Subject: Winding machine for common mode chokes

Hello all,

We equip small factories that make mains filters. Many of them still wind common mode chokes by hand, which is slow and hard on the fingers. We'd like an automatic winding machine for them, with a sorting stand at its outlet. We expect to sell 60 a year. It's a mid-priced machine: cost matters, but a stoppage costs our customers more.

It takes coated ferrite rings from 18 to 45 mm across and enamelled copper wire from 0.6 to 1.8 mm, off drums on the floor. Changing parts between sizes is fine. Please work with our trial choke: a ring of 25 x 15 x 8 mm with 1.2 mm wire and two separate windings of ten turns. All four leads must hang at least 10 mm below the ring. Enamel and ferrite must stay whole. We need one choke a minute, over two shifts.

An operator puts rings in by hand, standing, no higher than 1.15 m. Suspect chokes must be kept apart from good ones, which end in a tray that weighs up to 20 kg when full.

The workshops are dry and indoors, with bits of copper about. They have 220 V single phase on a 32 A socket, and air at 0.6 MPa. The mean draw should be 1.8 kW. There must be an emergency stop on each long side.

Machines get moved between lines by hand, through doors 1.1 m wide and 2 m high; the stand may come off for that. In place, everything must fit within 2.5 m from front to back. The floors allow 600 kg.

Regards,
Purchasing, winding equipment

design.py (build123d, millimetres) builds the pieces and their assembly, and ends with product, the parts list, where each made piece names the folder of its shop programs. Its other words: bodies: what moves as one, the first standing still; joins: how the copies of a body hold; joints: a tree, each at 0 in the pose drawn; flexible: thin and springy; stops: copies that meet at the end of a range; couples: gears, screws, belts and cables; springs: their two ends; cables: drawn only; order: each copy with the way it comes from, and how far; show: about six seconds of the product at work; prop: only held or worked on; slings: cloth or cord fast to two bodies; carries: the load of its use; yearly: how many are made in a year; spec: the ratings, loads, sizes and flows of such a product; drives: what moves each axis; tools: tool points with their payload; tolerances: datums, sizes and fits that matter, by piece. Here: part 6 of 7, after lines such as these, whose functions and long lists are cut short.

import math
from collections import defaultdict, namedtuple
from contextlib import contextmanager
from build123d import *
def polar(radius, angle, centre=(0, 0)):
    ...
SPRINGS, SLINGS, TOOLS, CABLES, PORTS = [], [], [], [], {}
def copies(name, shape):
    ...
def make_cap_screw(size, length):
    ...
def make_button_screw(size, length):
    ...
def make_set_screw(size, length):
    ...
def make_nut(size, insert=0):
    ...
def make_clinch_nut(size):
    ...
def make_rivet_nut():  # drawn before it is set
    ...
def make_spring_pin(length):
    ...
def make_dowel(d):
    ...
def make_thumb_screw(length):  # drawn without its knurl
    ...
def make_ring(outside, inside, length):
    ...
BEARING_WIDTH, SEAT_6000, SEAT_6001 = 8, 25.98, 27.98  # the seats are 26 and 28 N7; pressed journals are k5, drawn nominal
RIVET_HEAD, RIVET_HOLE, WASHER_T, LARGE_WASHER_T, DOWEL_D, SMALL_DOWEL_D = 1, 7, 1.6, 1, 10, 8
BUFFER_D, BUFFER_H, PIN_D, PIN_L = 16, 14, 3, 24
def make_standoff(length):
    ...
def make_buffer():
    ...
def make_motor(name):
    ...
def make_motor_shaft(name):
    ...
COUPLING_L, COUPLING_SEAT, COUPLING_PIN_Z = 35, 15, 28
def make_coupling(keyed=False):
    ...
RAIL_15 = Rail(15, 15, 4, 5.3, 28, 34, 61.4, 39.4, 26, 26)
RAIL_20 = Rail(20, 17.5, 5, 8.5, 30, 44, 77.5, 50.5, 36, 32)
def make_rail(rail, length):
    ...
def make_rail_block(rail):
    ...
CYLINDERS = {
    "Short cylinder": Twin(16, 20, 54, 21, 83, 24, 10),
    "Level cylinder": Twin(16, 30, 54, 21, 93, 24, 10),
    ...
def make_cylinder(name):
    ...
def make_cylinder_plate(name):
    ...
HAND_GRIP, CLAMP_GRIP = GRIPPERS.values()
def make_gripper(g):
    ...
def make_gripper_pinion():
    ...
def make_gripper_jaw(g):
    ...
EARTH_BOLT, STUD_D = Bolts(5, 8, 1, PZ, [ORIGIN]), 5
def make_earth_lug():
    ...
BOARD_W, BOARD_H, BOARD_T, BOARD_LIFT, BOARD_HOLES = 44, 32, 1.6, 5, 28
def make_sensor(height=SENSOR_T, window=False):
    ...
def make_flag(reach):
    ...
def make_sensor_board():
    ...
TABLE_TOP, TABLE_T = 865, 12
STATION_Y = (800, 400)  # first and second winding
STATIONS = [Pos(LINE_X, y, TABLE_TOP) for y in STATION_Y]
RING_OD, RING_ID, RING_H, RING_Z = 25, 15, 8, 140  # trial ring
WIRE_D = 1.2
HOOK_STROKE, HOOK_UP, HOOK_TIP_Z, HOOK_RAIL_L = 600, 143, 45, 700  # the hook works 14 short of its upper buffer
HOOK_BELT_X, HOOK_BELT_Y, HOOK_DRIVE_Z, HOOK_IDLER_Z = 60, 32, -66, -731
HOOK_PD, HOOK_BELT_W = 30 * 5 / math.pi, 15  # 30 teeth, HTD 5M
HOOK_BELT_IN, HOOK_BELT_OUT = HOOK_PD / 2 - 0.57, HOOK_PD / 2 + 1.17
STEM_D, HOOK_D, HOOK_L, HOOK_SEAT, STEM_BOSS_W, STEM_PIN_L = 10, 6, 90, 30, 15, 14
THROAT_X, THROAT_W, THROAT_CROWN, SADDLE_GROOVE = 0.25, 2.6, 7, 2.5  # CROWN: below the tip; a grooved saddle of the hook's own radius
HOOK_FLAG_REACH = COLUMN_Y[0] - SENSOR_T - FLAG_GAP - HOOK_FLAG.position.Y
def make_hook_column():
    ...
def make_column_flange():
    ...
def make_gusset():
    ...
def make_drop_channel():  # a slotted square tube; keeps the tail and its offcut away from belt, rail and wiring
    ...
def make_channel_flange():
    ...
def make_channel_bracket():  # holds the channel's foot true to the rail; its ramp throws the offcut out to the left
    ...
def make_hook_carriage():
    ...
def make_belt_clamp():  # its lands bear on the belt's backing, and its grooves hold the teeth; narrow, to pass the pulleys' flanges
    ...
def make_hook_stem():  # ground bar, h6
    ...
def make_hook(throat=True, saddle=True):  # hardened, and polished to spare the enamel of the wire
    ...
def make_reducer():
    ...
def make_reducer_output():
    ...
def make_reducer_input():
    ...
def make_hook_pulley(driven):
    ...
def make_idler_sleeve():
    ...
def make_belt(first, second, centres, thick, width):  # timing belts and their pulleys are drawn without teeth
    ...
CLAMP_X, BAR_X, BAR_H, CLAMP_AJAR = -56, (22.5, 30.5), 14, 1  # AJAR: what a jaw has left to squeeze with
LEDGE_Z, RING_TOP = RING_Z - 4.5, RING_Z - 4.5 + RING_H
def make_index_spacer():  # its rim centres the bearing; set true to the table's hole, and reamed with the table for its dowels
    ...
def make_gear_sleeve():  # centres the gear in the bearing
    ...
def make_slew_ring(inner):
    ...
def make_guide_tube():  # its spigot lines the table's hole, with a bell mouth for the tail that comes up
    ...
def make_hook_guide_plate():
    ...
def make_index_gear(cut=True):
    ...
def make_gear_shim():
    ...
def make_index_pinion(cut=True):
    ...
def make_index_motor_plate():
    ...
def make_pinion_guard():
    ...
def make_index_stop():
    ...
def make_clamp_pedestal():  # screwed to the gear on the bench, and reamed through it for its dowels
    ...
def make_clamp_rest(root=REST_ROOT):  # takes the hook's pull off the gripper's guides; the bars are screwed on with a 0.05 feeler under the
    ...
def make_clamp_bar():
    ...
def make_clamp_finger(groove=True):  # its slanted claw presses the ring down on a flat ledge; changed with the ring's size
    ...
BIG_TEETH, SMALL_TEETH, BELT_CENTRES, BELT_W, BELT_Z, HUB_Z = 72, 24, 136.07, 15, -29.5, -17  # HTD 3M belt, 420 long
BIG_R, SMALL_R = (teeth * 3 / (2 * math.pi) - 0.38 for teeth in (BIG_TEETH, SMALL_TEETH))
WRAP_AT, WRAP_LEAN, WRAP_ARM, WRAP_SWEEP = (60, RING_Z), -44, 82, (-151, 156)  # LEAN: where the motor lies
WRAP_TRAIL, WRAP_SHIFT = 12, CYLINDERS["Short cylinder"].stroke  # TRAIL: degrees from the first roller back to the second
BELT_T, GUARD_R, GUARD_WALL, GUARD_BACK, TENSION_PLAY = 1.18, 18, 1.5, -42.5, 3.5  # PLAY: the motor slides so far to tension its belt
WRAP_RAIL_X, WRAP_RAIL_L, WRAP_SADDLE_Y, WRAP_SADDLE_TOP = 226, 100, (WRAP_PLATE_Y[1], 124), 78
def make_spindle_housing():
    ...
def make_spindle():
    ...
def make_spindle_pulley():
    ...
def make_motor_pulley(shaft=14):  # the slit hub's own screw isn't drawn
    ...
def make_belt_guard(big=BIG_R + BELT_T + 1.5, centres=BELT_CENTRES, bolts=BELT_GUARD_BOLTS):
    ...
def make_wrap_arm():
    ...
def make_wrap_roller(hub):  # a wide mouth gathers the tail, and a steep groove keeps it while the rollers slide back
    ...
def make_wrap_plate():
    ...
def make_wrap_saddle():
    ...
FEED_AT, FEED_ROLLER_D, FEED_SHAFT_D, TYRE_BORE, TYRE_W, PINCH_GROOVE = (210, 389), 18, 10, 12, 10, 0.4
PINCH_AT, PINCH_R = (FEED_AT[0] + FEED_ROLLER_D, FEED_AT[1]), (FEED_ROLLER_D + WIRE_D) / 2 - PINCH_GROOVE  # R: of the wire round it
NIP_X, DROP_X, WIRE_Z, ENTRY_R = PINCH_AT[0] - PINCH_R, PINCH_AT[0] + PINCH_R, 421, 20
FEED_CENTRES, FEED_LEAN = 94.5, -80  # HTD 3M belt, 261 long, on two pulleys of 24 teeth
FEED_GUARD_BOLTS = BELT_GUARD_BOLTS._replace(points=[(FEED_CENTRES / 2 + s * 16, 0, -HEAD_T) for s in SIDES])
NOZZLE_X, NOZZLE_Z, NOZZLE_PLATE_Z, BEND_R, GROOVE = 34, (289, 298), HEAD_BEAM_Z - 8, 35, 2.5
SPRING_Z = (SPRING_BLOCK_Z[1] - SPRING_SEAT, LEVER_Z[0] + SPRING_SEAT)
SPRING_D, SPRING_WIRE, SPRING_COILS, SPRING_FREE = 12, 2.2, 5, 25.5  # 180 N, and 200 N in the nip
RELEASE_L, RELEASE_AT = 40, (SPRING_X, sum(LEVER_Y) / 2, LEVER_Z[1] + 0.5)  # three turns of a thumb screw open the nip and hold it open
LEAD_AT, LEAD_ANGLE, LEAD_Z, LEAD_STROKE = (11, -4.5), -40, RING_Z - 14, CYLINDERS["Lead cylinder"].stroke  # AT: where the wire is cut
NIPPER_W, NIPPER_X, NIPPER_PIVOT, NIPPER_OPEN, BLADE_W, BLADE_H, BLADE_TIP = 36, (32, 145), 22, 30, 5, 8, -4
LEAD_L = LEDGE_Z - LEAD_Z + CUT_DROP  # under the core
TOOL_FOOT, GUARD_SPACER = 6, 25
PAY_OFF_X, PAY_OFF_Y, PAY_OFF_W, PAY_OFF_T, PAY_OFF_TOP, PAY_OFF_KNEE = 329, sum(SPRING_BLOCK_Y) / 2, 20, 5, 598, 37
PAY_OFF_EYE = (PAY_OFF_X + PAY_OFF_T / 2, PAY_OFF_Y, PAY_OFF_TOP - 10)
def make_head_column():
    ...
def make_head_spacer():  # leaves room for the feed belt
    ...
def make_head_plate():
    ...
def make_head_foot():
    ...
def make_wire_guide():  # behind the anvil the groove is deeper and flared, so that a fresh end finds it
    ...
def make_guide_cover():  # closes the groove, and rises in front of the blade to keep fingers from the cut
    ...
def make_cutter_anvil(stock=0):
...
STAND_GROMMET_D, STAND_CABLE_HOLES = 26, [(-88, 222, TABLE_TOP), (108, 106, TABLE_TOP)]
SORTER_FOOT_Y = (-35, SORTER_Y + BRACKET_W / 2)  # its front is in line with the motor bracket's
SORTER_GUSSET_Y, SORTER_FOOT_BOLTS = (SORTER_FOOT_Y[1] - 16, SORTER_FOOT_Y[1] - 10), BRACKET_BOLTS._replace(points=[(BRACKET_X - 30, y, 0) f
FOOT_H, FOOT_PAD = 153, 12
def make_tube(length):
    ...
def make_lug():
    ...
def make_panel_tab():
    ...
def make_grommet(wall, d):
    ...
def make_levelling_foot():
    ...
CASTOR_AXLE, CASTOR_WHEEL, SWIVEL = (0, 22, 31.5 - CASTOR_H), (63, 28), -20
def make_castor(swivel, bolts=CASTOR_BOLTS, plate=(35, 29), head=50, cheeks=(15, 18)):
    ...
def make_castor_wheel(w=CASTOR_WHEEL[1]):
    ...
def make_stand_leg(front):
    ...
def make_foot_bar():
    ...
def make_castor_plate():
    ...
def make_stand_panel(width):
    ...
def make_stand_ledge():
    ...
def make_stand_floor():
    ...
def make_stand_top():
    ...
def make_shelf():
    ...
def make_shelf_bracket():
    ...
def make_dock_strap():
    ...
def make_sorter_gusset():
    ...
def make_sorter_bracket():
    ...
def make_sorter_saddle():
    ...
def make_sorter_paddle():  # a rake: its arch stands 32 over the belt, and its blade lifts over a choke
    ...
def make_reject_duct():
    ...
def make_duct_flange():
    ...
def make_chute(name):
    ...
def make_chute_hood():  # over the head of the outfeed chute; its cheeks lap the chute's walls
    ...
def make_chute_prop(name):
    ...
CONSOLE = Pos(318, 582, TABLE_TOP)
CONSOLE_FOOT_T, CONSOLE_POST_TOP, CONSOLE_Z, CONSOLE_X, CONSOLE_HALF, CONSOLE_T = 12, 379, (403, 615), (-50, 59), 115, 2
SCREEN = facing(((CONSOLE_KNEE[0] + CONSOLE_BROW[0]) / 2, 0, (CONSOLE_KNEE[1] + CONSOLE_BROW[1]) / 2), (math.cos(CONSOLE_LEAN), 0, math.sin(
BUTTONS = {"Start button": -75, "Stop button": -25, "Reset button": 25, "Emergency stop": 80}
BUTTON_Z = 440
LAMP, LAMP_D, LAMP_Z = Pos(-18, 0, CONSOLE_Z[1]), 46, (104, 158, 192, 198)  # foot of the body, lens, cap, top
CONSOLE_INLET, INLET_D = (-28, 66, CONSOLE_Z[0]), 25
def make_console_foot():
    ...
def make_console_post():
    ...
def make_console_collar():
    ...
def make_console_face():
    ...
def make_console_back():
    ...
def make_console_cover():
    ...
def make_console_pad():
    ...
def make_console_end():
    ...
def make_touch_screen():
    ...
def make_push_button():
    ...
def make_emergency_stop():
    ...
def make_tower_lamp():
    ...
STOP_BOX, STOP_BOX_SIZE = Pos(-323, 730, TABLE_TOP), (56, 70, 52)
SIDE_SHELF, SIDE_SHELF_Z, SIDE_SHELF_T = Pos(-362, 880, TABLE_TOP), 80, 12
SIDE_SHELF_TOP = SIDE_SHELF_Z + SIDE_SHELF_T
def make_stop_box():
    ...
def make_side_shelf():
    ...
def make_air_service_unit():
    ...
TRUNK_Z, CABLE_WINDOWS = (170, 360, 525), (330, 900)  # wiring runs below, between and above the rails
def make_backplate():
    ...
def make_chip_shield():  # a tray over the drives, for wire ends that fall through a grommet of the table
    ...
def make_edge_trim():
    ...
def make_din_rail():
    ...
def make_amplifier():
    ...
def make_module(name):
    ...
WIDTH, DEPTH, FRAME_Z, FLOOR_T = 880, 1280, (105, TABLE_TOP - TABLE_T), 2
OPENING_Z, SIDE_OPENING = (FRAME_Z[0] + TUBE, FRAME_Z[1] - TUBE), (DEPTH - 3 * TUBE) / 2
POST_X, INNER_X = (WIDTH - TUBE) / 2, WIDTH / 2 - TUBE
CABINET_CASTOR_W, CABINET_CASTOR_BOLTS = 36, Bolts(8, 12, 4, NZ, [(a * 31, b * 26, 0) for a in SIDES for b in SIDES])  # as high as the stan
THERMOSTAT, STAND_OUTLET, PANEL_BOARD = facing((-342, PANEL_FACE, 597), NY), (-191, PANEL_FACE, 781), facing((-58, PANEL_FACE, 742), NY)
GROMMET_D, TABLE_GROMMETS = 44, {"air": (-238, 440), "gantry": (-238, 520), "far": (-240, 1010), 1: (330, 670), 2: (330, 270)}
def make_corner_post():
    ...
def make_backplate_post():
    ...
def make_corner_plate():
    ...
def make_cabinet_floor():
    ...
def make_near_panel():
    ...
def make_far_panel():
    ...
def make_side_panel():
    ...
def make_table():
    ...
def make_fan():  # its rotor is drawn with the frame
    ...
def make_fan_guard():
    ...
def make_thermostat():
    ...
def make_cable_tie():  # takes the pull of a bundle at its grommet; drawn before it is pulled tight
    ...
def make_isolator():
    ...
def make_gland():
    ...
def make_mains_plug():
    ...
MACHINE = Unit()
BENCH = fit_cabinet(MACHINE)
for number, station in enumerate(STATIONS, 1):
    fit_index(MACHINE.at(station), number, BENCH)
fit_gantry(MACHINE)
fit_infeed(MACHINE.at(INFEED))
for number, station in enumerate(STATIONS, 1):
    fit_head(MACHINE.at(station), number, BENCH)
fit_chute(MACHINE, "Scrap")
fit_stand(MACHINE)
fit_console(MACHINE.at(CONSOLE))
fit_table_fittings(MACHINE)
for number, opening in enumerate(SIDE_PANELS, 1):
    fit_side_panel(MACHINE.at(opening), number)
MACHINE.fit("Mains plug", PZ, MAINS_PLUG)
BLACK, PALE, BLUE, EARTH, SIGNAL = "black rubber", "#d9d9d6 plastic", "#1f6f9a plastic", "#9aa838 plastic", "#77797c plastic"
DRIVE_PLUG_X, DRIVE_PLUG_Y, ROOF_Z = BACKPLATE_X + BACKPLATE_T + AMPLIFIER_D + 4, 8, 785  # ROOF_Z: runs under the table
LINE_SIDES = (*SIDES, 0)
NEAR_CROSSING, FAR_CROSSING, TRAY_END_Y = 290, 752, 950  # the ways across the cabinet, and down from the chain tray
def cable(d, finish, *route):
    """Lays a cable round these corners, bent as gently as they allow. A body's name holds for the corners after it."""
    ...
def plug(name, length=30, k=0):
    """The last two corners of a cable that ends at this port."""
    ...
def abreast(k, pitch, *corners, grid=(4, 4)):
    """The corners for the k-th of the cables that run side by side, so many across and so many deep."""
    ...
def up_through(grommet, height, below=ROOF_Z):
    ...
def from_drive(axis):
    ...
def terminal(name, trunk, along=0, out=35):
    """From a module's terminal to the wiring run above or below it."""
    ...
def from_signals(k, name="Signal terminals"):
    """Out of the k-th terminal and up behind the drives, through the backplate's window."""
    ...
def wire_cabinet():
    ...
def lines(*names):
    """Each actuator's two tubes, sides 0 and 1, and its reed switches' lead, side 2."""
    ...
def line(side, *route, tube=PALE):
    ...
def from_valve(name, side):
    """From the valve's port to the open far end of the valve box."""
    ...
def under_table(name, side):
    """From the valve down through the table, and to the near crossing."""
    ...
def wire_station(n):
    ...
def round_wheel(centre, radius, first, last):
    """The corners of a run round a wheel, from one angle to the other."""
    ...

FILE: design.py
def wire_path(n):
    eye, (_, y, z) = Vector(PAY_OFF_EYE), BLADE_EYE
    runs = zip(PULLEYS, ((140, 322), (142, 58), (58, 0)))
    mast = [(y + 4, z), (y - 9, z), *[corner for centre, arc in runs for corner in round_wheel(centre, PULLEY_R, *arc)]]
    bends = ((PINCH_AT, PINCH_R, 0, -180), ((NIP_X - ENTRY_R, WIRE_Z - ENTRY_R), ENTRY_R, 0, 90), ((NOZZLE_X + BEND_R, WIRE_Z - BEND_R), BEND_R, 90, 180))
    head = [(u, 0, v) for bend in bends for u, v in round_wheel(*bend)] + [(NOZZLE_X, 0, RING_Z + 75)]
    route = [eye + (30, 0, -14), eye + (6, 0, 0), eye - (PAY_OFF_T + 4, 0, 0), *[(MASTS[n - 1] * Pos(0, *p)).position for p in mast], *head]
    cable(WIRE_D, "copper", *[STATIONS[n - 1].position + Vector(p) for p in route])


def through_chain(tag, lane, lift):
    """From the tray's far end through the chain, which gives the slack for the traverse, to its moving end."""
    c, z = CARRIAGES[tag], CHAIN_Z + CHAIN_H / 2
    x, y = c.lane + lane, c.gripper_y - GRIPPER_Y + CHAIN_END_Y + 60 + lane
    loop = [(x, *polar(CHAIN_R + lift, 270 - 36 * k, (c.loop_y, z + CHAIN_R))) for k in range(6)]
    return (x, TRAY_END_Y + lane, z - lift), *loop[:3], f"traverse {tag}", *loop[3:], (x, y, z + 2 * CHAIN_R + lift)


def wire_gantry():
    def to_left(axis, k, grommet, height):
        return *from_drive(axis), (290, FAR_CROSSING, ROOF_Z + k % 3 * 8), (-190, FAR_CROSSING - k // 3 * 8, ROOF_Z - 10 + k % 3 * 8), *abreast((5, 6, 9, 10, 1)[k], 8, *up_through(grommet, height))

    for k, (tag, c) in enumerate(CARRIAGES.items()):
        y = c.gripper_y - GRIPPER_Y
        cable(7, BLACK, *to_left(f"lift {tag}", k, "far", 1335), *through_chain(tag, -10, 0), (-76, y + 80, 1440), *plug(f"lift {tag}", 40))
        cable(7, BLACK, *to_left(f"traverse {tag}", 2 + k, "far", c.screw_z), (-230, 1330, c.screw_z), *plug(f"traverse {tag}", 34))
        for j, (name, side) in enumerate(lines(f"seating slide {tag}", f"gripper {tag}")):
            step, s = 4.2 * j, LINE_SIDES[side]
            behind_beam = [(-200 - step, 450, 1230 + 6 * k), (-200 - step - 45 * k, TRAY_END_Y + 45, 1230 + 6 * k), (-200 - step - 45 * k, TRAY_END_Y + 45, 1335)]
            down = [(-28 + step, y + 90, 1435), (-28 + step, y + 70, 1340), (-15 + step, y + 110, 1270), f"lift {tag}", (-10 + step, y - 20, 1275)]
            ends = plug(name, 45, side) if j < 3 else [(-20, y - 39, 1190), name.replace("gripper", "seating slide"), (-15, y - 39, 1138 + 3 * s), *plug(name, 22 + 2 * s + 10 * (side == 2), side)]
            line(side, *from_valve(name, side), *behind_beam, *through_chain(tag, step - 4, 0), *down, *ends)
        start = [p + (0, 4, 0) for p in from_valve(f"seating slide {tag}", 2)]
        behind_beam = [(-226, 450, 1230 + 6 * k), (-226 - 45 * k, TRAY_END_Y + 45, 1230 + 6 * k), (-226 - 45 * k, TRAY_END_Y + 45, 1335)]
        line(2, *start, *behind_beam, *through_chain(tag, -17, 0), (-108, y + 64, 1462), (-106, y + 10, 1425), *plug(f"lift {tag} switch", 250))
        hole, switch = HOME_LEAD_HOLES[k], PORTS[f"traverse {tag} home"][0][0]
        cable(3, BLACK, *plug("gantry board", 22, 1 + k)[::-1], (-150 + 5 * k, 40, 1030), (-150 + 5 * k, 150, 1030), (-196, 170, 1035), (-196, hole.Y, 1060), (-196, hole.Y, hole.Z), (switch.X, hole.Y, hole.Z), switch)
    cable(7, BLACK, *to_left("ring belt", 4, "far", 975), *plug("ring belt", 42))

    def signal(k, grommet, spot, height):
        return *from_signals(k), (170, FAR_CROSSING + 8, TRUNK_Z[2] + 7 * k - 40), (-200, FAR_CROSSING + 8, 700 + 5 * k), *abreast(spot, 7, *up_through(grommet, height))

    cable(3, BLACK, *signal(4, "far", 4, 1028), (-25, 1000, 1028), (-18, 1000, 1060), *plug("ring present", 30))
    cable(6, PALE, *signal(5, "gantry", 5, 930), (-222, 300, 930), (-222, 20, 950), *plug("gantry board", 35))
    manifold = Vector(VALVE_FACE - 5, 382, 1230)
    cable(8, SIGNAL, *signal(6, "gantry", 10, 1200), manifold + (-10, 60, 0), manifold + (-1, 25, 0), manifold + (-1, 0, 0))
    air = (SIDE_SHELF * Pos(0, 0, SIDE_SHELF_TOP + 90)).position
    cable(8, BLUE, air + (0, -46, 0), air + (0, -110, 0), (-290, 500, 1250), manifold + (-30, 70, 25), manifold + (-1, 30, 25), manifold + (-1, 0, 25))
    cable(5, BLACK, *signal(7, "far", 7, 930), air + (0, 100, -40), air + (0, 100, 0), air + (0, 46, 0))
    box = STOP_BOX.position + (STOP_BOX_SIZE[0] / 2, 0, 20)
    cable(5, BLACK, *terminal("Safety relay", 2, 5, 30), (292, 850, TRUNK_Z[2] - 10), (200, 850, TRUNK_Z[2] - 10), (170, FAR_CROSSING + 8, 600), (-200, FAR_CROSSING + 8, 690), *abreast(6, 7, *up_through("gantry", 915)), box + (35, 0, 0), box)


def wire_console():
    inlet, screen = (CONSOLE * Pos(CONSOLE_INLET)).position, (CONSOLE * SCREEN * Pos(0, 0, -28)).position
    buttons = {name: (CONSOLE * Pos(CONSOLE_X[1] - (30 if name == "Emergency stop" else 42), y, BUTTON_Z)).position for name, y in BUTTONS.items()}

    def up(k, name, along, spot):
        start, (x, y, z) = terminal(name, 2, along, 60)
        return start, (x, y, z - 5 * k), (412, 700 + 10 * k, z - 5 * k), (412, 700 + 10 * k, ROOF_Z - 10), *abreast(spot, 7, *up_through(1, 990 if k < 2 else 910))

    cable(8, SIGNAL, *up(0, "PLC", 70, 3), inlet + (0, -3, -90), inlet + (0, -3, 100), screen + (-8, 10, -5), screen)
    cable(5, BLACK, *up(1, "Safety relay", 0, 7), inlet + (0, 5, -90), inlet + (0, 5, 20), buttons["Emergency stop"] + (-25, 0, 0), buttons["Emergency stop"])
    cable(6, PALE, *up(2, "Input and output block", 30, 11), (385, 630, 915), (385, 500, 915), *plug("table board", 40))
    for k, name in enumerate(list(BUTTONS)[:3]):
        cable(3, BLACK, screen + (0, -20 - 10 * k, 0), screen + (-22, -20 - 10 * k, -8), buttons[name] + (-25, 0, 0), buttons[name])
    lamp = (CONSOLE * LAMP).position
    cable(3, BLACK, screen + (0, 40, 0), screen + (-20, 40, -7), lamp + (-15, 20, -50), lamp + (0, 0, -25), lamp + (0, 0, 40))
    for n, y in enumerate(STATION_Y, 1):  # the lead slides' reed switches
        cable(3, SIGNAL, *plug("table board", 35, n)[::-1], *([(375, 530, 930), (372, 640, 925)] if n == 1 else [(390, 480, 900), (388, y - 105, 890)]), (290, y - 152, 940), *plug(f"lead slide {n}", 22, 2))


def wire_stand():
    x, _, z = STAND_OUTLET
    left, right = [(STAND * Pos(hole)).position for hole in STAND_CABLE_HOLES]

    def outlet(k):
        u, w = polar(11, 40 * k)
        return [(x + u, y, z + w) for y in (150, 0, -30)]

    def slack(k):
        return [(u + 6 * k, -8 - 7 * k, w) for u, w in ((-160, 690), (-165, 625), (-240, 545), (-215, 475), (-135, 545), (-95, 790))]

    cable(7, BLACK, *from_drive("outfeed belt"), (200, NEAR_CROSSING - 30, ROOF_Z), *outlet(0), *slack(0), left + (0, 0, -75), left + (0, 0, 50), (-150, -95, 930), (-230, -100, 975), *plug("outfeed belt", 40))
    cable(6, BLACK, *from_signals(1, "Input and output block"), (-150, 250, 700), *outlet(1), *slack(1)[:-1], (-110, -20, 700), *plug("stand board", 24))
    cable(3, SIGNAL, *plug("stand board", 25, 2)[::-1], left + (0, -7, -70), left + (0, -7, 30), (-68, -128, 895), (-76, -140, 870), *plug("counter plug", 15))
    top = (OUTFEED * COUNTER_PLUG * Pos(14, 0, 3)).position
    cable(3, SIGNAL, top, top + (0, 0, 14), (-60, -112, 940), (-45, -112, 1043), (9, -130, 1043), *plug("part counter", 12))
    cable(2.5, EARTH, *terminal("Power terminals", 0, 5), (200, 320, TRUNK_Z[0] - 20), (-150, 200, 700), *outlet(2), (-140, -12, 720), (-45, -12, 745), (-45, -25, 620), *plug("stand earth", 25))
    for j, (name, side) in enumerate(lines(*VALVES[:2])):
        s = LINE_SIDES[side]
        hanging = [(-150, -25, 700), (-135, -12, 560), (20, -15, 520), (100 + 8 * j, -120, 600), *abreast(j, 5, right + (0, 0, -90), right + (0, 0, 40), grid=(3, 2))]
        if name == "sorter lift":
            ends = [(228 + 5 * s, -222, 915), (228 + 5 * s, PORTS[name][side][0].Y, 889 + 14 * (side == 2)), *[p + (9 * (side == 2), 0, 0) for p in plug(name, 12 if side == 2 else 20, side)]]
        else:
            ends = [(245, -175, 960), "sorter lift", (293, -138 + 12 * s, 1000), *plug(name, 26 + 10 * (side == 2), side)]
        line(side, *under_table(name, side), *outlet(3 + j), *hanging, *ends, tube=BLUE)


wire_cabinet()
for number in (1, 2):
    wire_station(number)
wire_gantry()
wire_console()
wire_stand()


# ================================================================ one cycle: unload, load, thread, cut, a turn on each ring, and trim


def both(**moves):
    return {f"{joint.replace('_', ' ')} {n}": value for joint, value in moves.items() for n in (1, 2)}


def hands(*tops):
    """Both seating slides run out, and each lift goes on until its fingers' shoulders stand so high over the table."""
    stroke = CYLINDERS["Seating cylinder"].stroke
    shoulder = LIFT_Z + TRANSFER_GRIPPER.position.Z - FINGER_SHOULDER - stroke - TABLE_TOP
    return {f"{joint} {tag}": value for tag, top in zip(CARRIAGES, tops) for joint, value in (("lift", top - shoulder), ("seating slide", stroke))}


def hook_at(depth):
    """The hook's place with its throat so far under the ring's top."""
    return RING_TOP - depth - HOOK_TIP_Z + THROAT_CROWN


def fed(length):
    """The feed roller's angle for so much wire."""
    return round(math.degrees(2 * length / (FEED_ROLLER_D + WIRE_D)))


def catch(**more):
    return [
        {"move": both(hook=HOOK_TOP), "seconds": 0.25},
        {"move": both(wrap_slide=0), "seconds": 0.1},
        {"move": both(wrap_slide=WRAP_SHIFT, hook=hook_at(CATCH_DEPTH), **more), "seconds": 0.1},
    ]


TAIL_L, TURN_L, TURN_PITCH, STRAND_L = 530, 30, 10, 340  # PITCH: degrees of index; STRAND: from the bore round the rollers to the cutter
BIGHT, CATCH_DEPTH, START_L, LAID_L, CAUGHT_L = (TAIL_L - STRAND_L) / 2, 6, 374, 414, 444  # START, LAID, CAUGHT: the wire fed until then
PULL_THROUGH = RING_H + 5  # the throat goes so much further than the tail is long
SPREAD, CLAMP_OPEN, HOOK_TOP, FIRST_TURN, LAST_TURN = 1.9, CLAMP_GRIP.stroke - CLAMP_AJAR, HOOK_UP - 14, 55, -55
WRAP_LEAD, WRAP_DIP, WRAP_NIP, WRAP_TRIM = 124, (-60, 34), 52, -103  # DIP: the rollers pass behind the tail pin
HANDS_UP = {f"{joint} {tag}": value for joint, value in (("lift", 12), ("seating slide", 0)) for tag in CARRIAGES}  # a choke's leads clear the scrap chute
SHOW = [
    {"move": {"traverse A": 195, "traverse B": 300, "ring belt": -130, **both(index=-90)}, "seconds": 0.6},
    {"move": hands(RING_TOP, BELT_TOP + RING_H), "seconds": 0.3},
    {"move": {"gripper A": SPREAD, "gripper B": SPREAD}, "seconds": 0.05},
    {"move": both(ring_clamp=CLAMP_OPEN), "seconds": 0.1},
    {"move": HANDS_UP, "seconds": 0.3},
    {"move": {"traverse A": -105, "traverse B": 100, **both(index=90)}, "seconds": 1},
    {"move": hands(BELT_TOP + 1 + LEAD_L + RING_H, RING_TOP + 0.3), "seconds": 0.3},  # the choke's leads stop 1 over the belt
    {"move": both(ring_clamp=0), "seconds": 0.1},
    {"move": {"gripper A": 0, "gripper B": 0}, "seconds": 0.05},
    {"move": HANDS_UP, "seconds": 0.3},
    {"move": {"traverse B": -100, "outfeed belt": -90, **both(index=FIRST_TURN, wrap=-WRAP_TRAIL)}, "seconds": 0.4},
    {"move": {"outfeed belt": -160, **both(feed=fed(START_L), wrap_slide=WRAP_SHIFT)}, "seconds": 0.7},
    {"move": {"sorter lift": 20, **both(wrap=WRAP_LEAD)}, "seconds": 0.15},
    {"move": both(lead_slide=LEAD_STROKE), "seconds": 0.2},
    {"move": both(lead_nipper=NIPPER_OPEN, wrap=WRAP_SWEEP[1], feed=fed(LAID_L)), "seconds": 0.1},
    *catch(feed=fed(CAUGHT_L)),
    {"move": {"sorter slide": 70, **both(hook=hook_at(BIGHT), feed=fed(CAUGHT_L + 2 * (BIGHT - CATCH_DEPTH)))}, "seconds": 0.45},
    {"move": both(wire_brake=8.9, cutter=9.5), "seconds": 0.05},
    {"move": {"sorter lift": 0, **both(wire_brake=0, cutter=0, lead_nipper=0)}, "seconds": 0.1},
    {"move": {"sorter slide": 0, **both(hook=hook_at(TAIL_L + PULL_THROUGH), lead_slide=0)}, "seconds": 0.35},
    {"move": both(wrap_slide=0), "seconds": 0.1},
    {"move": both(wrap=WRAP_SWEEP[0], index=FIRST_TURN - TURN_PITCH), "seconds": 0.25},
    {"move": both(wrap_slide=WRAP_SHIFT), "seconds": 0.1},
    {"move": both(wrap=WRAP_DIP[0]), "seconds": 0.1},
    {"move": both(wrap_slide=0), "seconds": 0.1},
    {"move": both(wrap=WRAP_DIP[1]), "seconds": 0.1},
    {"move": both(wrap_slide=WRAP_SHIFT), "seconds": 0.1},
    {"move": both(wrap=WRAP_NIP), "seconds": 0.05},
    {"move": both(tail_brake=TAIL_GAP - WIRE_D), "seconds": 0.15},
    {"move": both(wrap=WRAP_SWEEP[1], tail_puller=PULLER_STROKE), "seconds": 0.3},
    *catch(),
    {"move": both(hook=hook_at(TAIL_L - TURN_L + PULL_THROUGH)), "seconds": 0.3},
    {"move": both(tail_brake=0, wrap_slide=0), "seconds": 0.15},
    {"move": both(wrap=WRAP_SWEEP[0], index=LAST_TURN, tail_puller=0), "seconds": 0.6},
    {"move": both(wrap_slide=WRAP_SHIFT), "seconds": 0.1},
    {"move": both(wrap=WRAP_TRIM), "seconds": 0.05},
    {"move": both(lead_slide=LEAD_STROKE), "seconds": 0.2},
    {"move": both(lead_nipper=NIPPER_OPEN), "seconds": 0.05},
    {"move": {"traverse A": 0, "traverse B": 0, "lift A": 0, "lift B": 0, **both(hook=0, wrap=0, wrap_slide=0, index=0, lead_nipper=0, lead_slide=0)}, "seconds": 0.4},
]

ALUMINIUM, STEEL, SHEET, STAINLESS, ACETAL = "aluminium 6061-T6", "mild steel S235", "steel DC01", "stainless steel 304", "acetal (POM)"
C45, TOOL_STEEL, SHAFTING = "steel C45", "tool steel O1", "hardened shaft steel"
GREY, BEIGE, WHITE, ORANGE = "#a9a89a paint", "#c6c5b4 paint", "#dddcd8 paint", "#f57a0c paint"


def made(folder, material, finish):
    return {"folder": folder, "material": material, "finish": finish}


if __name__ == "__main__":
    assembly = Compound(children=[
        *copies("Lock nut M16", make_nut(16)),  # Lock nut M16
        *copies("Nut M8", make_nut(8, insert=2.4)),  # Nut M8
        *copies("Nut M5", make_nut(5)),  # Nut M5
        *copies("Washer M6", make_ring(12, 6.4, WASHER_T)),  # Washer M6
        *copies("Hardened washer M8", make_ring(16, 8.4, WASHER_T)),  # Hardened washer M8
        *copies("Large washer M4", make_ring(12, 4.3, LARGE_WASHER_T)),  # Large washer M4
        *copies("Large washer M5", make_ring(15, 5.3, LARGE_WASHER_T)),  # Large washer M5
        *copies("Clinch nut M3", make_clinch_nut(3)),  # Clinch nut M3
        *copies("Clinch nut M4", make_clinch_nut(4)),  # Clinch nut M4
        *copies("Rivet nut", make_rivet_nut()),  # Rivet nut
        *copies("Cross pin", make_spring_pin(PIN_L)),  # Cross pin
        *copies("Hook pin", make_spring_pin(STEM_D)),  # Hook pin
        *copies("Stem pin", make_spring_pin(STEM_PIN_L)),  # Stem pin
        *copies("Dowel 8", make_dowel(SMALL_DOWEL_D)),  # Dowel 8
        *copies("Dowel 10", make_dowel(DOWEL_D)),  # Dowel 10
        *copies("Bearing 6000 inner ring", make_ring(15.1, 10, BEARING_WIDTH)),  # Bearing 6000 inner ring
        *copies("Bearing 6000 outer ring", make_ring(26, 15.3, BEARING_WIDTH)),  # Bearing 6000 outer ring
        *copies("Bearing 6001 inner ring", make_ring(17.1, 12, BEARING_WIDTH)),  # Bearing 6001 inner ring
        *copies("Bearing 6001 outer ring", make_ring(28, 17.3, BEARING_WIDTH)),  # Bearing 6001 outer ring
        *copies("Buffer", make_buffer()),  # Buffer
        *copies("Index servo", make_motor("Index servo")),  # Index servo
        *copies("Index servo shaft", make_motor_shaft("Index servo")),  # Index servo shaft
        *copies("Lift servo", make_motor("Lift servo")),  # Lift servo
        *copies("Lift servo shaft", make_motor_shaft("Lift servo")),  # Lift servo shaft
        *copies("Servo", make_motor("Servo")),  # Servo
        *copies("Servo shaft", make_motor_shaft("Servo")),  # Servo shaft
        *copies("Hook servo", make_motor("Hook servo")),  # Hook servo
        *copies("Hook servo shaft", make_motor_shaft("Hook servo")),  # Hook servo shaft
        *copies("Belt stepper", make_motor("Belt stepper")),  # Belt stepper
        *copies("Belt stepper shaft", make_motor_shaft("Belt stepper")),  # Belt stepper shaft
        *copies("Coupling", make_coupling()),  # Coupling
        *copies("Keyed coupling", make_coupling(keyed=True)),  # Keyed coupling
        *copies("Short cylinder", make_cylinder("Short cylinder")),  # Short cylinder
        *copies("Short cylinder plate", make_cylinder_plate("Short cylinder")),  # Short cylinder plate
        *copies("Seating cylinder", make_cylinder("Seating cylinder")),  # Seating cylinder
        *copies("Seating cylinder plate", make_cylinder_plate("Seating cylinder")),  # Seating cylinder plate
        *copies("Lead cylinder", make_cylinder("Lead cylinder")),  # Lead cylinder
        *copies("Lead cylinder plate", make_cylinder_plate("Lead cylinder")),  # Lead cylinder plate
        *copies("Level cylinder", make_cylinder("Level cylinder")),  # Level cylinder
        *copies("Level cylinder plate", make_cylinder_plate("Level cylinder")),  # Level cylinder plate
        *copies("Sorter cylinder", make_cylinder("Sorter cylinder")),  # Sorter cylinder
        *copies("Sorter cylinder plate", make_cylinder_plate("Sorter cylinder")),  # Sorter cylinder plate
        *copies("Brake cylinder", make_cylinder("Brake cylinder")),  # Brake cylinder
        *copies("Brake cylinder plate", make_cylinder_plate("Brake cylinder")),  # Brake cylinder plate
        *copies("Cutter cylinder", make_cylinder("Cutter cylinder")),  # Cutter cylinder
        *copies("Cutter cylinder plate", make_cylinder_plate("Cutter cylinder")),  # Cutter cylinder plate
        *copies("Gripper", make_gripper(HAND_GRIP)),  # Gripper
        *copies("Gripper pinion", make_gripper_pinion()),  # Gripper pinion
        *copies("Gripper jaw", make_gripper_jaw(HAND_GRIP)),  # Gripper jaw
        *copies("Clamp gripper", make_gripper(CLAMP_GRIP)),  # Clamp gripper

        *copies("Clamp gripper pinion", make_gripper_pinion()),  # Clamp gripper pinion
        *copies("Clamp gripper jaw", make_gripper_jaw(CLAMP_GRIP)),  # Clamp gripper jaw
        *copies("Earth lug", make_earth_lug()),  # Earth lug
        *copies("Earth stud", make_ring(STUD_D, 0, 10)),  # Earth stud
        *copies("Proximity switch", make_sensor()),  # Proximity switch
        *copies("Photo sensor", make_sensor(window=True)),  # Photo sensor
        *copies("Temperature probe", make_sensor()),  # Temperature probe
        *copies("Sensor plug", make_sensor(COUNTER_PLUG_H)),  # Sensor plug
        *copies("Board spacer", make_ring(6, 3.2, BOARD_LIFT)),  # Board spacer
        *copies("Sensor board", make_sensor_board()),  # Sensor board
        *copies("Ring core", make_ring(RING_OD, RING_ID, RING_H)),  # Ring core
        *copies("Hook column", make_hook_column()),  # Hook column
        *copies("Column flange", make_column_flange()),  # Column flange
        *copies("Column gusset", make_gusset()),  # Column gusset
        *copies("Drop channel", make_drop_channel()),  # Drop channel
        *copies("Channel flange", make_channel_flange()),  # Channel flange
        *copies("Channel bracket", make_channel_bracket()),  # Channel bracket
        *copies("Hook carriage", make_hook_carriage()),  # Hook carriage
        *copies("Hook flag", make_flag(HOOK_FLAG_REACH)),  # Hook flag
        *copies("Belt clamp", make_belt_clamp()),  # Belt clamp
        *copies("Hook stem", make_hook_stem()),  # Hook stem
        *copies("Hook", make_hook()),  # Hook
        *copies("Hook rail", make_rail(RAIL_20, HOOK_RAIL_L)),  # Hook rail
        *copies("Hook rail block", make_rail_block(RAIL_20)),  # Hook rail block
        *copies("Hook reducer", make_reducer()),  # Hook reducer
        *copies("Hook reducer output", make_reducer_output()),  # Hook reducer output
        *copies("Hook reducer input", make_reducer_input()),  # Hook reducer input
        *copies("Hook pulley", make_hook_pulley(True)),  # Hook pulley
        *copies("Hook idler", make_hook_pulley(False)),  # Hook idler
        *copies("Hook idler sleeve", make_idler_sleeve()),  # Hook idler sleeve
        *copies("Hook belt", make_belt(HOOK_BELT_IN, HOOK_BELT_IN, HOOK_DRIVE_Z - HOOK_IDLER_Z, HOOK_BELT_OUT - HOOK_BELT_IN, HOOK_BELT_W)),  # Hook belt
        *copies("Large washer M8", make_ring(24, 8.4, 2)),  # Large washer M8
        *copies("Index spacer", make_index_spacer()),  # Index spacer
        *copies("Guide tube", make_guide_tube()),  # Guide tube
        *copies("Hook guide plate", make_hook_guide_plate()),  # Hook guide plate
        *copies("Index gear arc", make_index_gear()),  # Index gear arc
        *copies("Gear shim", make_gear_shim()),  # Gear shim
        *copies("Gear sleeve", make_gear_sleeve()),  # Gear sleeve
        *copies("Index pinion", make_index_pinion()),  # Index pinion
        *copies("Index motor plate", make_index_motor_plate()),  # Index motor plate
        *copies("Clamp pedestal", make_clamp_pedestal()),  # Clamp pedestal
        *copies("Clamp bar", make_clamp_bar()),  # Clamp bar
        *copies("Clamp finger", make_clamp_finger()),  # Clamp finger
        *copies("Clamp rest", make_clamp_rest()),  # Clamp rest
        *copies("Index stop", make_index_stop()),  # Index stop
        *copies("Pinion guard", make_pinion_guard()),  # Pinion guard
        *copies("Index bearing outer ring", make_slew_ring(False)),  # Index bearing outer ring
        *copies("Index bearing inner ring", make_slew_ring(True)),  # Index bearing inner ring
        *copies("Spindle housing", make_spindle_housing()),  # Spindle housing
        *copies("Spindle", make_spindle()),  # Spindle
        *copies("Wrap arm", make_wrap_arm()),  # Wrap arm
        *copies("Wrap roller", make_wrap_roller(False)),  # Wrap roller
        *copies("Wrap roller hub", make_wrap_roller(True)),  # Wrap roller hub
        *copies("Wrap plate", make_wrap_plate()),  # Wrap plate
        *copies("Wrap saddle", make_wrap_saddle()),  # Wrap saddle
        *copies("Wrap rail", make_rail(RAIL_15, WRAP_RAIL_L)),  # Wrap rail
        *copies("Wrap rail block", make_rail_block(RAIL_15)),  # Wrap rail block
        *copies("Belt guard", make_belt_guard()),  # Belt guard
        *copies("Feed tyre", make_ring(FEED_ROLLER_D, TYRE_BORE, TYRE_W)),  # Feed tyre
        *copies("Feed block", make_feed_block()),  # Feed block
        *copies("Feed shaft", make_feed_shaft()),  # Feed shaft
        *copies("Feed gearhead", make_feed_gearhead()),  # Feed gearhead
        *copies("Feed servo", make_feed_servo()),  # Feed servo
        *copies("Feed output", make_feed_output()),  # Feed output
        *copies("Feed pulley", make_motor_pulley(FEED_SHAFT_D)),  # Feed pulley
        *copies("Feed belt", make_belt(SMALL_R, SMALL_R, FEED_CENTRES, BELT_T, BELT_W)),  # Feed belt
        *copies("Feed belt guard", make_belt_guard(GUARD_R, FEED_CENTRES, FEED_GUARD_BOLTS)),  # Feed belt guard
        *copies("Spring block", make_spring_block()),  # Spring block
        *copies("Spindle pulley", make_spindle_pulley()),  # Spindle pulley
        *copies("Motor pulley", make_motor_pulley()),  # Motor pulley
        *copies("Spindle belt", make_belt(BIG_R, SMALL_R, BELT_CENTRES, BELT_T, BELT_W)),  # Spindle belt
        *copies("Head plate", make_head_plate()),  # Head plate
        *copies("Head foot", make_head_foot()),  # Head foot
        *copies("Head column", make_head_column()),  # Head column
        *copies("Head spacer", make_head_spacer()),  # Head spacer
        *copies("Wire guide", make_wire_guide()),  # Wire guide
        *copies("Guide cover", make_guide_cover()),  # Guide cover
        *copies("Cutter anvil", make_cutter_anvil()),  # Cutter anvil
        *copies("Cutter blade", make_cutter_blade()),  # Cutter blade
        *copies("Cutter shoe", make_cutter_shoe()),  # Cutter shoe
        *copies("Wire brake pad", make_wire_brake_pad()),  # Wire brake pad
        *copies("Cutter guard", make_cutter_guard()),  # Cutter guard
        *copies("Guard spacer", make_ring(10, 5.3, GUARD_SPACER)),  # Guard spacer
        *copies("Nozzle plate", make_nozzle_plate()),  # Nozzle plate
        *copies("Nozzle", make_nozzle()),  # Nozzle
        *copies("Nozzle liner", make_nozzle_liner()),  # Nozzle liner
        *copies("Tail deflector", make_tail_deflector()),  # Tail deflector
        *copies("Pinch lever", make_pinch_lever()),  # Pinch lever
        *copies("Pinch spring", make_ring(SPRING_D, SPRING_D - 2 * SPRING_WIRE, SPRING_Z[1] - SPRING_Z[0])),  # Pinch spring
        *copies("Thumb screw", make_thumb_screw(RELEASE_L)),  # Thumb screw
        *copies("Nipper hanger", make_nipper_hanger()),  # Nipper hanger
        *copies("Lead stand", make_lead_stand()),  # Lead stand
        *copies("Lead nipper", make_lead_nipper()),  # Lead nipper
        *copies("Lead nipper blade", make_nipper_blade()),  # Lead nipper blade
        *copies("Lead nipper pad", make_nipper_pad()),  # Lead nipper pad
        *copies("Puller stand", make_puller_stand()),  # Puller stand
        *copies("Puller cylinder", make_puller_cylinder()),  # Puller cylinder
        *copies("Puller cylinder slide", make_puller_slide()),  # Puller cylinder slide
        *copies("Tail carrier", make_tail_carrier()),  # Tail carrier
        *copies("Tail pin", make_tail_pin()),  # Tail pin
        *copies("Tail bracket", make_tail_bracket()),  # Tail bracket
        *copies("Tail plate", make_tail_plate()),  # Tail plate
        *copies("Tail shoe", make_tail_shoe()),  # Tail shoe
        *copies("Tail fence", make_tail_fence()),  # Tail fence
        *copies("Pay-off mast", make_pay_off_mast()),  # Pay-off mast
        *copies("Wire eyelet", make_wire_eyelet()),  # Wire eyelet
        *copies("Pinch roller", make_pinch_roller(False)),  # Pinch roller
        *copies("Pinch roller hub", make_pinch_roller(True)),  # Pinch roller hub
        *copies("Pivot screw", make_pivot_screw()),  # Pivot screw
        *copies("Mast", make_mast()),  # Mast
        *copies("Mast foot", make_mast_foot()),  # Mast foot
        *copies("Pulley frame", make_pulley_frame()),  # Pulley frame
        *copies("Guide blade", make_guide_blade()),  # Guide blade
        *copies("Wire tensioner", make_wire_tensioner()),  # Wire tensioner
        *copies("Wire pulley", make_wire_pulley()),  # Wire pulley
        *copies("Bearing block", make_bearing_block()),  # Bearing block
        *copies("Bearing retainer", make_bearing_retainer()),  # Bearing retainer
        *copies("Floating block", make_floating_block()),  # Floating block
        *copies("Nut housing", make_nut_housing()),  # Nut housing
        *copies("Bearing nut", make_bearing_nut()),  # Bearing nut
        *copies("Lift base", make_lift_base()),  # Lift base
        *copies("Lift flag", make_lift_flag()),  # Lift flag
        *copies("Lift end plate", make_lift_end_plate()),  # Lift end plate
        *copies("Lift motor plate", make_lift_motor_plate()),  # Lift motor plate
        *copies("Lift slide", make_lift_slide()),  # Lift slide
        *copies("Lift cheek", make_lift_cheek()),  # Lift cheek
        *copies("Gripper carrier", make_gripper_carrier()),  # Gripper carrier
        *copies("Transfer finger", make_transfer_finger()),  # Transfer finger
        *copies("Lift rail", make_rail(RAIL_15, LIFT_RAIL_L)),  # Lift rail
        *copies("Lift rail block", make_rail_block(RAIL_15)),  # Lift rail block
        *copies("Lift ball screw", make_ball_screw(LIFT_THREAD)),  # Lift ball screw
        *copies("Lift ball nut", make_ball_nut()),  # Lift ball nut
        *copies("Ring buffer", make_ring(28, 18, LIFT_BUFFER)),  # Ring buffer
        *copies("Gantry base", make_gantry_base()),  # Gantry base
        *copies("Gantry post", make_gantry_post()),  # Gantry post
        *copies("Gantry beam", make_gantry_beam()),  # Gantry beam
        *copies("Gantry end plate", make_gantry_end_plate()),  # Gantry end plate
        *copies("Upper end block", make_end_block("Upper")),  # Upper end block
        *copies("Middle end block", make_end_block("Middle")),  # Middle end block
        *copies("Lower end block", make_end_block("Lower")),  # Lower end block
        *copies("Gantry motor plate", make_gantry_motor_plate()),  # Gantry motor plate
        *copies("Saddle", make_saddle()),  # Saddle
        *copies("Saddle flag", make_flag(SADDLE_FLAG_REACH)),  # Saddle flag
        *copies("Chain tray", make_chain_tray()),  # Chain tray
        *copies("Chain arm A", make_chain_arm("A")),  # Chain arm A
        *copies("Chain arm B", make_chain_arm("B")),  # Chain arm B
        *copies("Valve plate", make_valve_plate()),  # Valve plate
        *copies("Valve box", make_valve_box()),  # Valve box
        *copies("Valve box end", make_valve_box_end()),  # Valve box end
        *copies("Traverse rail", make_rail(RAIL_15, TRAVERSE_RAIL_L)),  # Traverse rail
        *copies("Traverse rail block", make_rail_block(RAIL_15)),  # Traverse rail block
        *copies("Traverse ball screw", make_ball_screw(TRAVERSE_THREAD)),  # Traverse ball screw
        *copies("Traverse ball nut", make_ball_nut()),  # Traverse ball nut
        *copies("Cable chain A", make_cable_chain("A")),  # Cable chain A
        *copies("Cable chain B", make_cable_chain("B")),  # Cable chain B
        *copies("Valve manifold", make_valve_manifold()),  # Valve manifold
        *copies("Conveyor side", make_conveyor_side()),  # Conveyor side
        *copies("Conveyor bed", make_conveyor_bed()),  # Conveyor bed
        *copies("Conveyor leg", make_conveyor_leg()),  # Conveyor leg
        *copies("Conveyor roller", make_conveyor_roller()),  # Conveyor roller
        *copies("Drive shaft", make_roller_shaft(SHAFT_END_X, COUPLING_X + COUPLING_PIN_Z)),  # Drive shaft
        *copies("Idler shaft", make_roller_shaft(-CHEEK_X[0] - BEARING_WIDTH)),  # Idler shaft
        *copies("Motor bracket", make_motor_bracket()),  # Motor bracket
        *copies("Bracket foot", make_bracket_foot()),  # Bracket foot
        *copies("Bracket gusset", make_bracket_gusset()),  # Bracket gusset
        *copies("Coupling guard", make_coupling_guard()),  # Coupling guard
        *copies("Ring guide", make_ring_guide()),  # Ring guide
        *copies("Ring stop", make_ring_stop()),  # Ring stop
        *copies("Outfeed hood", make_outfeed_hood()),  # Outfeed hood
        *copies("Chute hood", make_chute_hood()),  # Chute hood
        *copies("Hood post", make_standoff(HOOD_CLEAR)),  # Hood post
        *copies("Conveyor belt", make_belt(ROLLER_D / 2, ROLLER_D / 2, CONVEYOR_L, FLAT_BELT_T, FLAT_BELT_W)),  # Conveyor belt
        *copies("Stand front leg", make_stand_leg(True)),  # Stand front leg
        *copies("Stand rear leg", make_stand_leg(False)),  # Stand rear leg
        *copies("Stand cross rail", make_tube(STAND_W - 2 * TUBE)),  # Stand cross rail
        *copies("Stand side rail", make_tube(STAND_D - 2 * TUBE)),  # Stand side rail
        *copies("Foot bar", make_foot_bar()),  # Foot bar
        *copies("Castor plate", make_castor_plate()),  # Castor plate
        *copies("Stand front panel", make_stand_panel(STAND_W - 2 * TUBE)),  # Stand front panel
        *copies("Stand side panel", make_stand_panel(STAND_D - 2 * TUBE)),  # Stand side panel
        *copies("Stand floor", make_stand_floor()),  # Stand floor
        *copies("Stand ledge", make_stand_ledge()),  # Stand ledge
        *copies("Lug", make_lug()),  # Lug
        *copies("Stand top", make_stand_top()),  # Stand top
        *copies("Shelf", make_shelf()),  # Shelf
        *copies("Dock strap", make_dock_strap()),  # Dock strap
        *copies("Sorter bracket", make_sorter_bracket()),  # Sorter bracket
        *copies("Sorter foot", make_bracket_foot(SORTER_FOOT_Y, SORTER_FOOT_BOLTS)),  # Sorter foot
        *copies("Sorter gusset", make_sorter_gusset()),  # Sorter gusset
        *copies("Sorter saddle", make_sorter_saddle()),  # Sorter saddle
        *copies("Sorter paddle", make_sorter_paddle()),  # Sorter paddle
        *copies("Reject duct", make_reject_duct()),  # Reject duct
        *copies("Duct flange", make_duct_flange()),  # Duct flange
        *copies("Outfeed chute", make_chute("Outfeed")),  # Outfeed chute
        *copies("Outfeed chute prop", make_chute_prop("Outfeed")),  # Outfeed chute prop
        *copies("Scrap chute", make_chute("Scrap")),  # Scrap chute
        *copies("Scrap chute prop", make_chute_prop("Scrap")),  # Scrap chute prop
        *copies("Shelf bracket", make_shelf_bracket()),  # Shelf bracket
        *copies("Stand grommet", make_grommet(STAND_TOP_T, STAND_GROMMET_D)),  # Stand grommet
        *copies("Castor", make_castor(0)),  # Castor
        *copies("Swivelled castor", make_castor(SWIVEL)),  # Swivelled castor
        *copies("Castor wheel", make_castor_wheel()),  # Castor wheel
        *copies("Cabinet castor", make_castor(0, CABINET_CASTOR_BOLTS, (40, 35), 58, (CABINET_CASTOR_W / 2 + 1, CABINET_CASTOR_W / 2 + 4))),  # Cabinet castor
        *copies("Cabinet castor wheel", make_castor_wheel(CABINET_CASTOR_W)),  # Cabinet castor wheel
        *copies("Levelling foot", make_levelling_foot()),  # Levelling foot
        *copies("Levelling foot pad", make_ring(80, 0, FOOT_PAD)),  # Levelling foot pad
        *copies("Console foot", make_console_foot()),  # Console foot
        *copies("Console collar", make_console_collar()),  # Console collar
        *copies("Console face", make_console_face()),  # Console face
        *copies("Console back", make_console_back()),  # Console back
        *copies("Console cover", make_console_cover()),  # Console cover
        *copies("Console pad", make_console_pad()),  # Console pad
        *copies("Console grommet", make_grommet(CONSOLE_T, INLET_D)),  # Console grommet
        *copies("Console end", make_console_end()),  # Console end
        *copies("Console post", make_console_post()),  # Console post
        *copies("Touch screen", make_touch_screen()),  # Touch screen
        *copies("Start button", make_push_button()),  # Start button
        *copies("Stop button", make_push_button()),  # Stop button
        *copies("Reset button", make_push_button()),  # Reset button
        *copies("Emergency stop", make_emergency_stop()),  # Emergency stop
        *copies("Tower lamp", make_tower_lamp()),  # Tower lamp
        *copies("Tower lamp lens", make_ring(LAMP_D, 20, LAMP_Z[2] - LAMP_Z[1])),  # Tower lamp lens
        *copies("Side shelf", make_side_shelf()),  # Side shelf
        *copies("Side shelf post", make_standoff(SIDE_SHELF_Z)),  # Side shelf post
        *copies("Stop box", make_stop_box()),  # Stop box
        *copies("Air service unit", make_air_service_unit()),  # Air service unit
        *copies("Backplate", make_backplate()),  # Backplate
        *copies("Chip shield", make_chip_shield()),  # Chip shield
        *copies("Edge trim", make_edge_trim()),  # Edge trim
        *copies("DIN rail", make_din_rail()),  # DIN rail
        *copies("Servo drive", make_amplifier()),  # Servo drive
        *copies("Hook drive", make_amplifier()),  # Hook drive
        *copies("Stepper drive", make_amplifier()),  # Stepper drive
        *copies("PLC", make_module("PLC")),  # PLC
        *copies("Input and output block", make_module("Input and output block")),  # Input and output block
        *copies("Safety relay", make_module("Safety relay")),  # Safety relay
        *copies("Signal terminals", make_module("Signal terminals")),  # Signal terminals
        *copies("Power supply", make_module("Power supply")),  # Power supply
        *copies("Stepper supply", make_module("Stepper supply")),  # Stepper supply
        *copies("Power terminals", make_module("Power terminals")),  # Power terminals
        *copies("Fuse terminals", make_module("Fuse terminals")),  # Fuse terminals
        *copies("Contactor", make_module("Contactor")),  # Contactor
        *copies("Branch breakers", make_module("Branch breakers")),  # Branch breakers
        *copies("Mains filter", make_module("Mains filter")),  # Mains filter
        *copies("Circuit breaker", make_module("Circuit breaker")),  # Circuit breaker
        *copies("Cable tie", make_cable_tie()),  # Cable tie
        *copies("Corner post", make_corner_post()),  # Corner post
        *copies("Middle post", make_tube(OPENING_Z[1] - OPENING_Z[0])),  # Middle post
        *copies("Backplate post", make_backplate_post()),  # Backplate post
        *copies("Cross rail", make_tube(2 * INNER_X)),  # Cross rail
        *copies("Side rail", make_tube(DEPTH - 2 * TUBE)),  # Side rail
        *copies("Corner plate", make_corner_plate()),  # Corner plate
        *copies("Cabinet floor", make_cabinet_floor()),  # Cabinet floor
        *copies("Panel tab", make_panel_tab()),  # Panel tab
        *copies("Near panel", make_near_panel()),  # Near panel
        *copies("Far panel", make_far_panel()),  # Far panel
        *copies("Side panel", make_side_panel()),  # Side panel
        *copies("Table", make_table()),  # Table
        *copies("Fan", make_fan()),  # Fan
        *copies("Fan guard", make_fan_guard()),  # Fan guard
        *copies("Temperature controller", make_thermostat()),  # Temperature controller
        *copies("Panel grommet", make_grommet(PANEL_T, GROMMET_D)),  # Panel grommet
        *copies("Table grommet", make_grommet(TABLE_T, GROMMET_D)),  # Table grommet
        *copies("Mains isolator", make_isolator()),  # Mains isolator
        *copies("Mains plug", make_mains_plug()),  # Mains plug
        *copies("Mains gland", make_gland()),  # Mains gland
        *copies("Button screw M4x6", make_button_screw(4, 6)),  # Button screw M4x6
        *copies("Button screw M4x8", make_button_screw(4, 8)),  # Button screw M4x8
        *copies("Button screw M4x10", make_button_screw(4, 10)),  # Button screw M4x10
        *copies("Button screw M4x12", make_button_screw(4, 12)),  # Button screw M4x12
        *copies("Button screw M4x20", make_button_screw(4, 20)),  # Button screw M4x20
        *copies("Button screw M5x8", make_button_screw(5, 8)),  # Button screw M5x8
        *copies("Button screw M5x12", make_button_screw(5, 12)),  # Button screw M5x12
        *copies("Button screw M5x16", make_button_screw(5, 16)),  # Button screw M5x16
        *copies("Button screw M5x35", make_button_screw(5, 35)),  # Button screw M5x35
        *copies("Button screw M5x40", make_button_screw(5, 40)),  # Button screw M5x40
        *copies("Cap screw M3x6", make_cap_screw(3, 6)),  # Cap screw M3x6
        *copies("Cap screw M3x8", make_cap_screw(3, 8)),  # Cap screw M3x8
        *copies("Cap screw M3x10", make_cap_screw(3, 10)),  # Cap screw M3x10
        *copies("Cap screw M3x14", make_cap_screw(3, 14)),  # Cap screw M3x14
        *copies("Cap screw M4x6", make_cap_screw(4, 6)),  # Cap screw M4x6
        *copies("Cap screw M4x8", make_cap_screw(4, 8)),  # Cap screw M4x8
        *copies("Cap screw M4x12", make_cap_screw(4, 12)),  # Cap screw M4x12
        *copies("Cap screw M4x16", make_cap_screw(4, 16)),  # Cap screw M4x16
        *copies("Cap screw M4x20", make_cap_screw(4, 20)),  # Cap screw M4x20
        *copies("Cap screw M4x25", make_cap_screw(4, 25)),  # Cap screw M4x25
        *copies("Cap screw M4x30", make_cap_screw(4, 30)),  # Cap screw M4x30
        *copies("Cap screw M4x40", make_cap_screw(4, 40)),  # Cap screw M4x40
        *copies("Cap screw M4x50", make_cap_screw(4, 50)),  # Cap screw M4x50
        *copies("Cap screw M4x60", make_cap_screw(4, 60)),  # Cap screw M4x60
        *copies("Cap screw M5x8", make_cap_screw(5, 8)),  # Cap screw M5x8
        *copies("Cap screw M5x10", make_cap_screw(5, 10)),  # Cap screw M5x10
        *copies("Cap screw M5x12", make_cap_screw(5, 12)),  # Cap screw M5x12
        *copies("Cap screw M5x16", make_cap_screw(5, 16)),  # Cap screw M5x16
        *copies("Cap screw M5x20", make_cap_screw(5, 20)),  # Cap screw M5x20
        *copies("Cap screw M5x25", make_cap_screw(5, 25)),  # Cap screw M5x25
        *copies("Cap screw M5x30", make_cap_screw(5, 30)),  # Cap screw M5x30
        *copies("Cap screw M5x35", make_cap_screw(5, 35)),  # Cap screw M5x35
        *copies("Cap screw M5x40", make_cap_screw(5, 40)),  # Cap screw M5x40
        *copies("Cap screw M5x45", make_cap_screw(5, 45)),  # Cap screw M5x45
        *copies("Cap screw M5x50", make_cap_screw(5, 50)),  # Cap screw M5x50
        *copies("Cap screw M5x60", make_cap_screw(5, 60)),  # Cap screw M5x60
        *copies("Cap screw M6x12", make_cap_screw(6, 12)),  # Cap screw M6x12
        *copies("Cap screw M6x16", make_cap_screw(6, 16)),  # Cap screw M6x16
        *copies("Cap screw M6x20", make_cap_screw(6, 20)),  # Cap screw M6x20
        *copies("Cap screw M6x25", make_cap_screw(6, 25)),  # Cap screw M6x25
        *copies("Cap screw M6x35", make_cap_screw(6, 35)),  # Cap screw M6x35
        *copies("Cap screw M6x45", make_cap_screw(6, 45)),  # Cap screw M6x45
        *copies("Cap screw M6x100", make_cap_screw(6, 100)),  # Cap screw M6x100
        *copies("Cap screw M8x12", make_cap_screw(8, 12)),  # Cap screw M8x12
        *copies("Cap screw M8x20", make_cap_screw(8, 20)),  # Cap screw M8x20
        *copies("Cap screw M8x30", make_cap_screw(8, 30)),  # Cap screw M8x30
        *copies("Cap screw M8x55", make_cap_screw(8, 55)),  # Cap screw M8x55
        *copies("Set screw M4x6", make_set_screw(4, 6)),  # Set screw M4x6
        *copies("Set screw M4x8", make_set_screw(4, 8)),  # Set screw M4x8
        *copies("Set screw M5x8", make_set_screw(5, 8)),  # Set screw M5x8
    ])

product = {
    "name": "Common mode inductor winding machine",
    "yearly": 60,
    "pieces": {
        "Lock nut M16": {"bought": "ISO4032 M16"},
        "Nut M8": {"bought": "ISO7040 M8"},
        "Nut M5": {"bought": "ISO4032 M5"},
        "Washer M6": {"bought": "ISO7089 M6"},
        "Hardened washer M8": {"bought": "hardened washer ISO 7089 M8, 300 HV", "finish": "blackened steel", "grams": 1.8},
        "Large washer M4": {"bought": "large washer ISO 7093 M4", "finish": "zinc steel", "grams": 0.8},
        "Large washer M5": {"bought": "large washer ISO 7093 M5", "finish": "zinc steel", "grams": 1.2},
        "Clinch nut M3": {"bought": "CLINCH M3"},
        "Clinch nut M4": {"bought": "CLINCH M4"},
        "Rivet nut": {"bought": "blind rivet nut M5, flat head, sheet 0.5-3, steel", "finish": "zinc steel", "grams": 2, "threads": [{"male": False, "d": 5, "pitch": 0.8, "from": [0, 0, -6.5], "to": [0, 0, -12]}]},
        "Cross pin": {"bought": "slotted spring pin ISO 8752 3 x 24, heavy duty, 6.32 kN", "finish": "blackened steel", "grams": 0.8},
        "Hook pin": {"bought": "slotted spring pin ISO 8752 3 x 10, heavy duty, 6.32 kN", "finish": "blackened steel", "grams": 0.3},
        "Stem pin": {"bought": "slotted spring pin ISO 8752 3 x 14, heavy duty, 6.32 kN", "finish": "blackened steel", "grams": 0.5},
        "Dowel 8": {"bought": "ISO2338 8x16"},
        "Dowel 10": {"bought": "ISO2338 10x20"},
        "Bearing 6000 inner ring": {"bought": "BEARING 6000"},
        "Bearing 6000 outer ring": {"bought": "BEARING 6000"},
        "Bearing 6001 inner ring": {"bought": "BEARING 6001"},
        "Bearing 6001 outer ring": {"bought": "BEARING 6001"},
        "Buffer": {"bought": "polyurethane stop buffer 16 x 14 with steel sleeve", "finish": "black rubber", "grams": 5},
        "Index servo": {"bought": "AC servo motor 200 W, 0.64 N m, 3000 rpm, 60 mm flange, 17-bit absolute encoder", "finish": "black paint", "grams": 750},
        "Index servo shaft": {"bought": "AC servo motor 200 W, 0.64 N m, 3000 rpm, 60 mm flange, 17-bit absolute encoder", "finish": "bright steel", "grams": 150},
        "Lift servo": {"bought": "AC servo motor 200 W, 0.64 N m, 3000 rpm, 60 mm flange, 17-bit absolute encoder, brake 1.3 N m", "finish": "black paint", "grams": 1200},
        "Lift servo shaft": {"bought": "AC servo motor 200 W, 0.64 N m, 3000 rpm, 60 mm flange, 17-bit absolute encoder, brake 1.3 N m", "finish": "bright steel", "grams": 170},
        "Servo": {"bought": "AC servo motor 400 W, 1.27 N m, 3000 rpm, 60 mm flange, 17-bit absolute encoder", "finish": "black paint", "grams": 1050},
        "Servo shaft": {"bought": "AC servo motor 400 W, 1.27 N m, 3000 rpm, 60 mm flange, 17-bit absolute encoder", "finish": "bright steel", "grams": 250},
        "Hook servo": {"bought": "AC servo motor 750 W, 2.4 N m, 3000 rpm, 80 mm flange, 17-bit absolute encoder, brake 3.2 N m", "finish": "black paint", "grams": 2600},
        "Hook servo shaft": {"bought": "AC servo motor 750 W, 2.4 N m, 3000 rpm, 80 mm flange, 17-bit absolute encoder, brake 3.2 N m", "finish": "bright steel", "grams": 600},
        "Belt stepper": {"bought": "closed-loop stepper motor NEMA 34, 3 N m, 4 A, with encoder", "finish": "black paint", "grams": 1800},
        "Belt stepper shaft": {"bought": "closed-loop stepper motor NEMA 34, 3 N m, 4 A, with encoder", "finish": "bright steel", "grams": 500},
        "Coupling": {"bought": "disc coupling with clamp hubs 30 x 35, bores 14 and 10, 5 N m", "finish": "aluminium", "grams": 55},
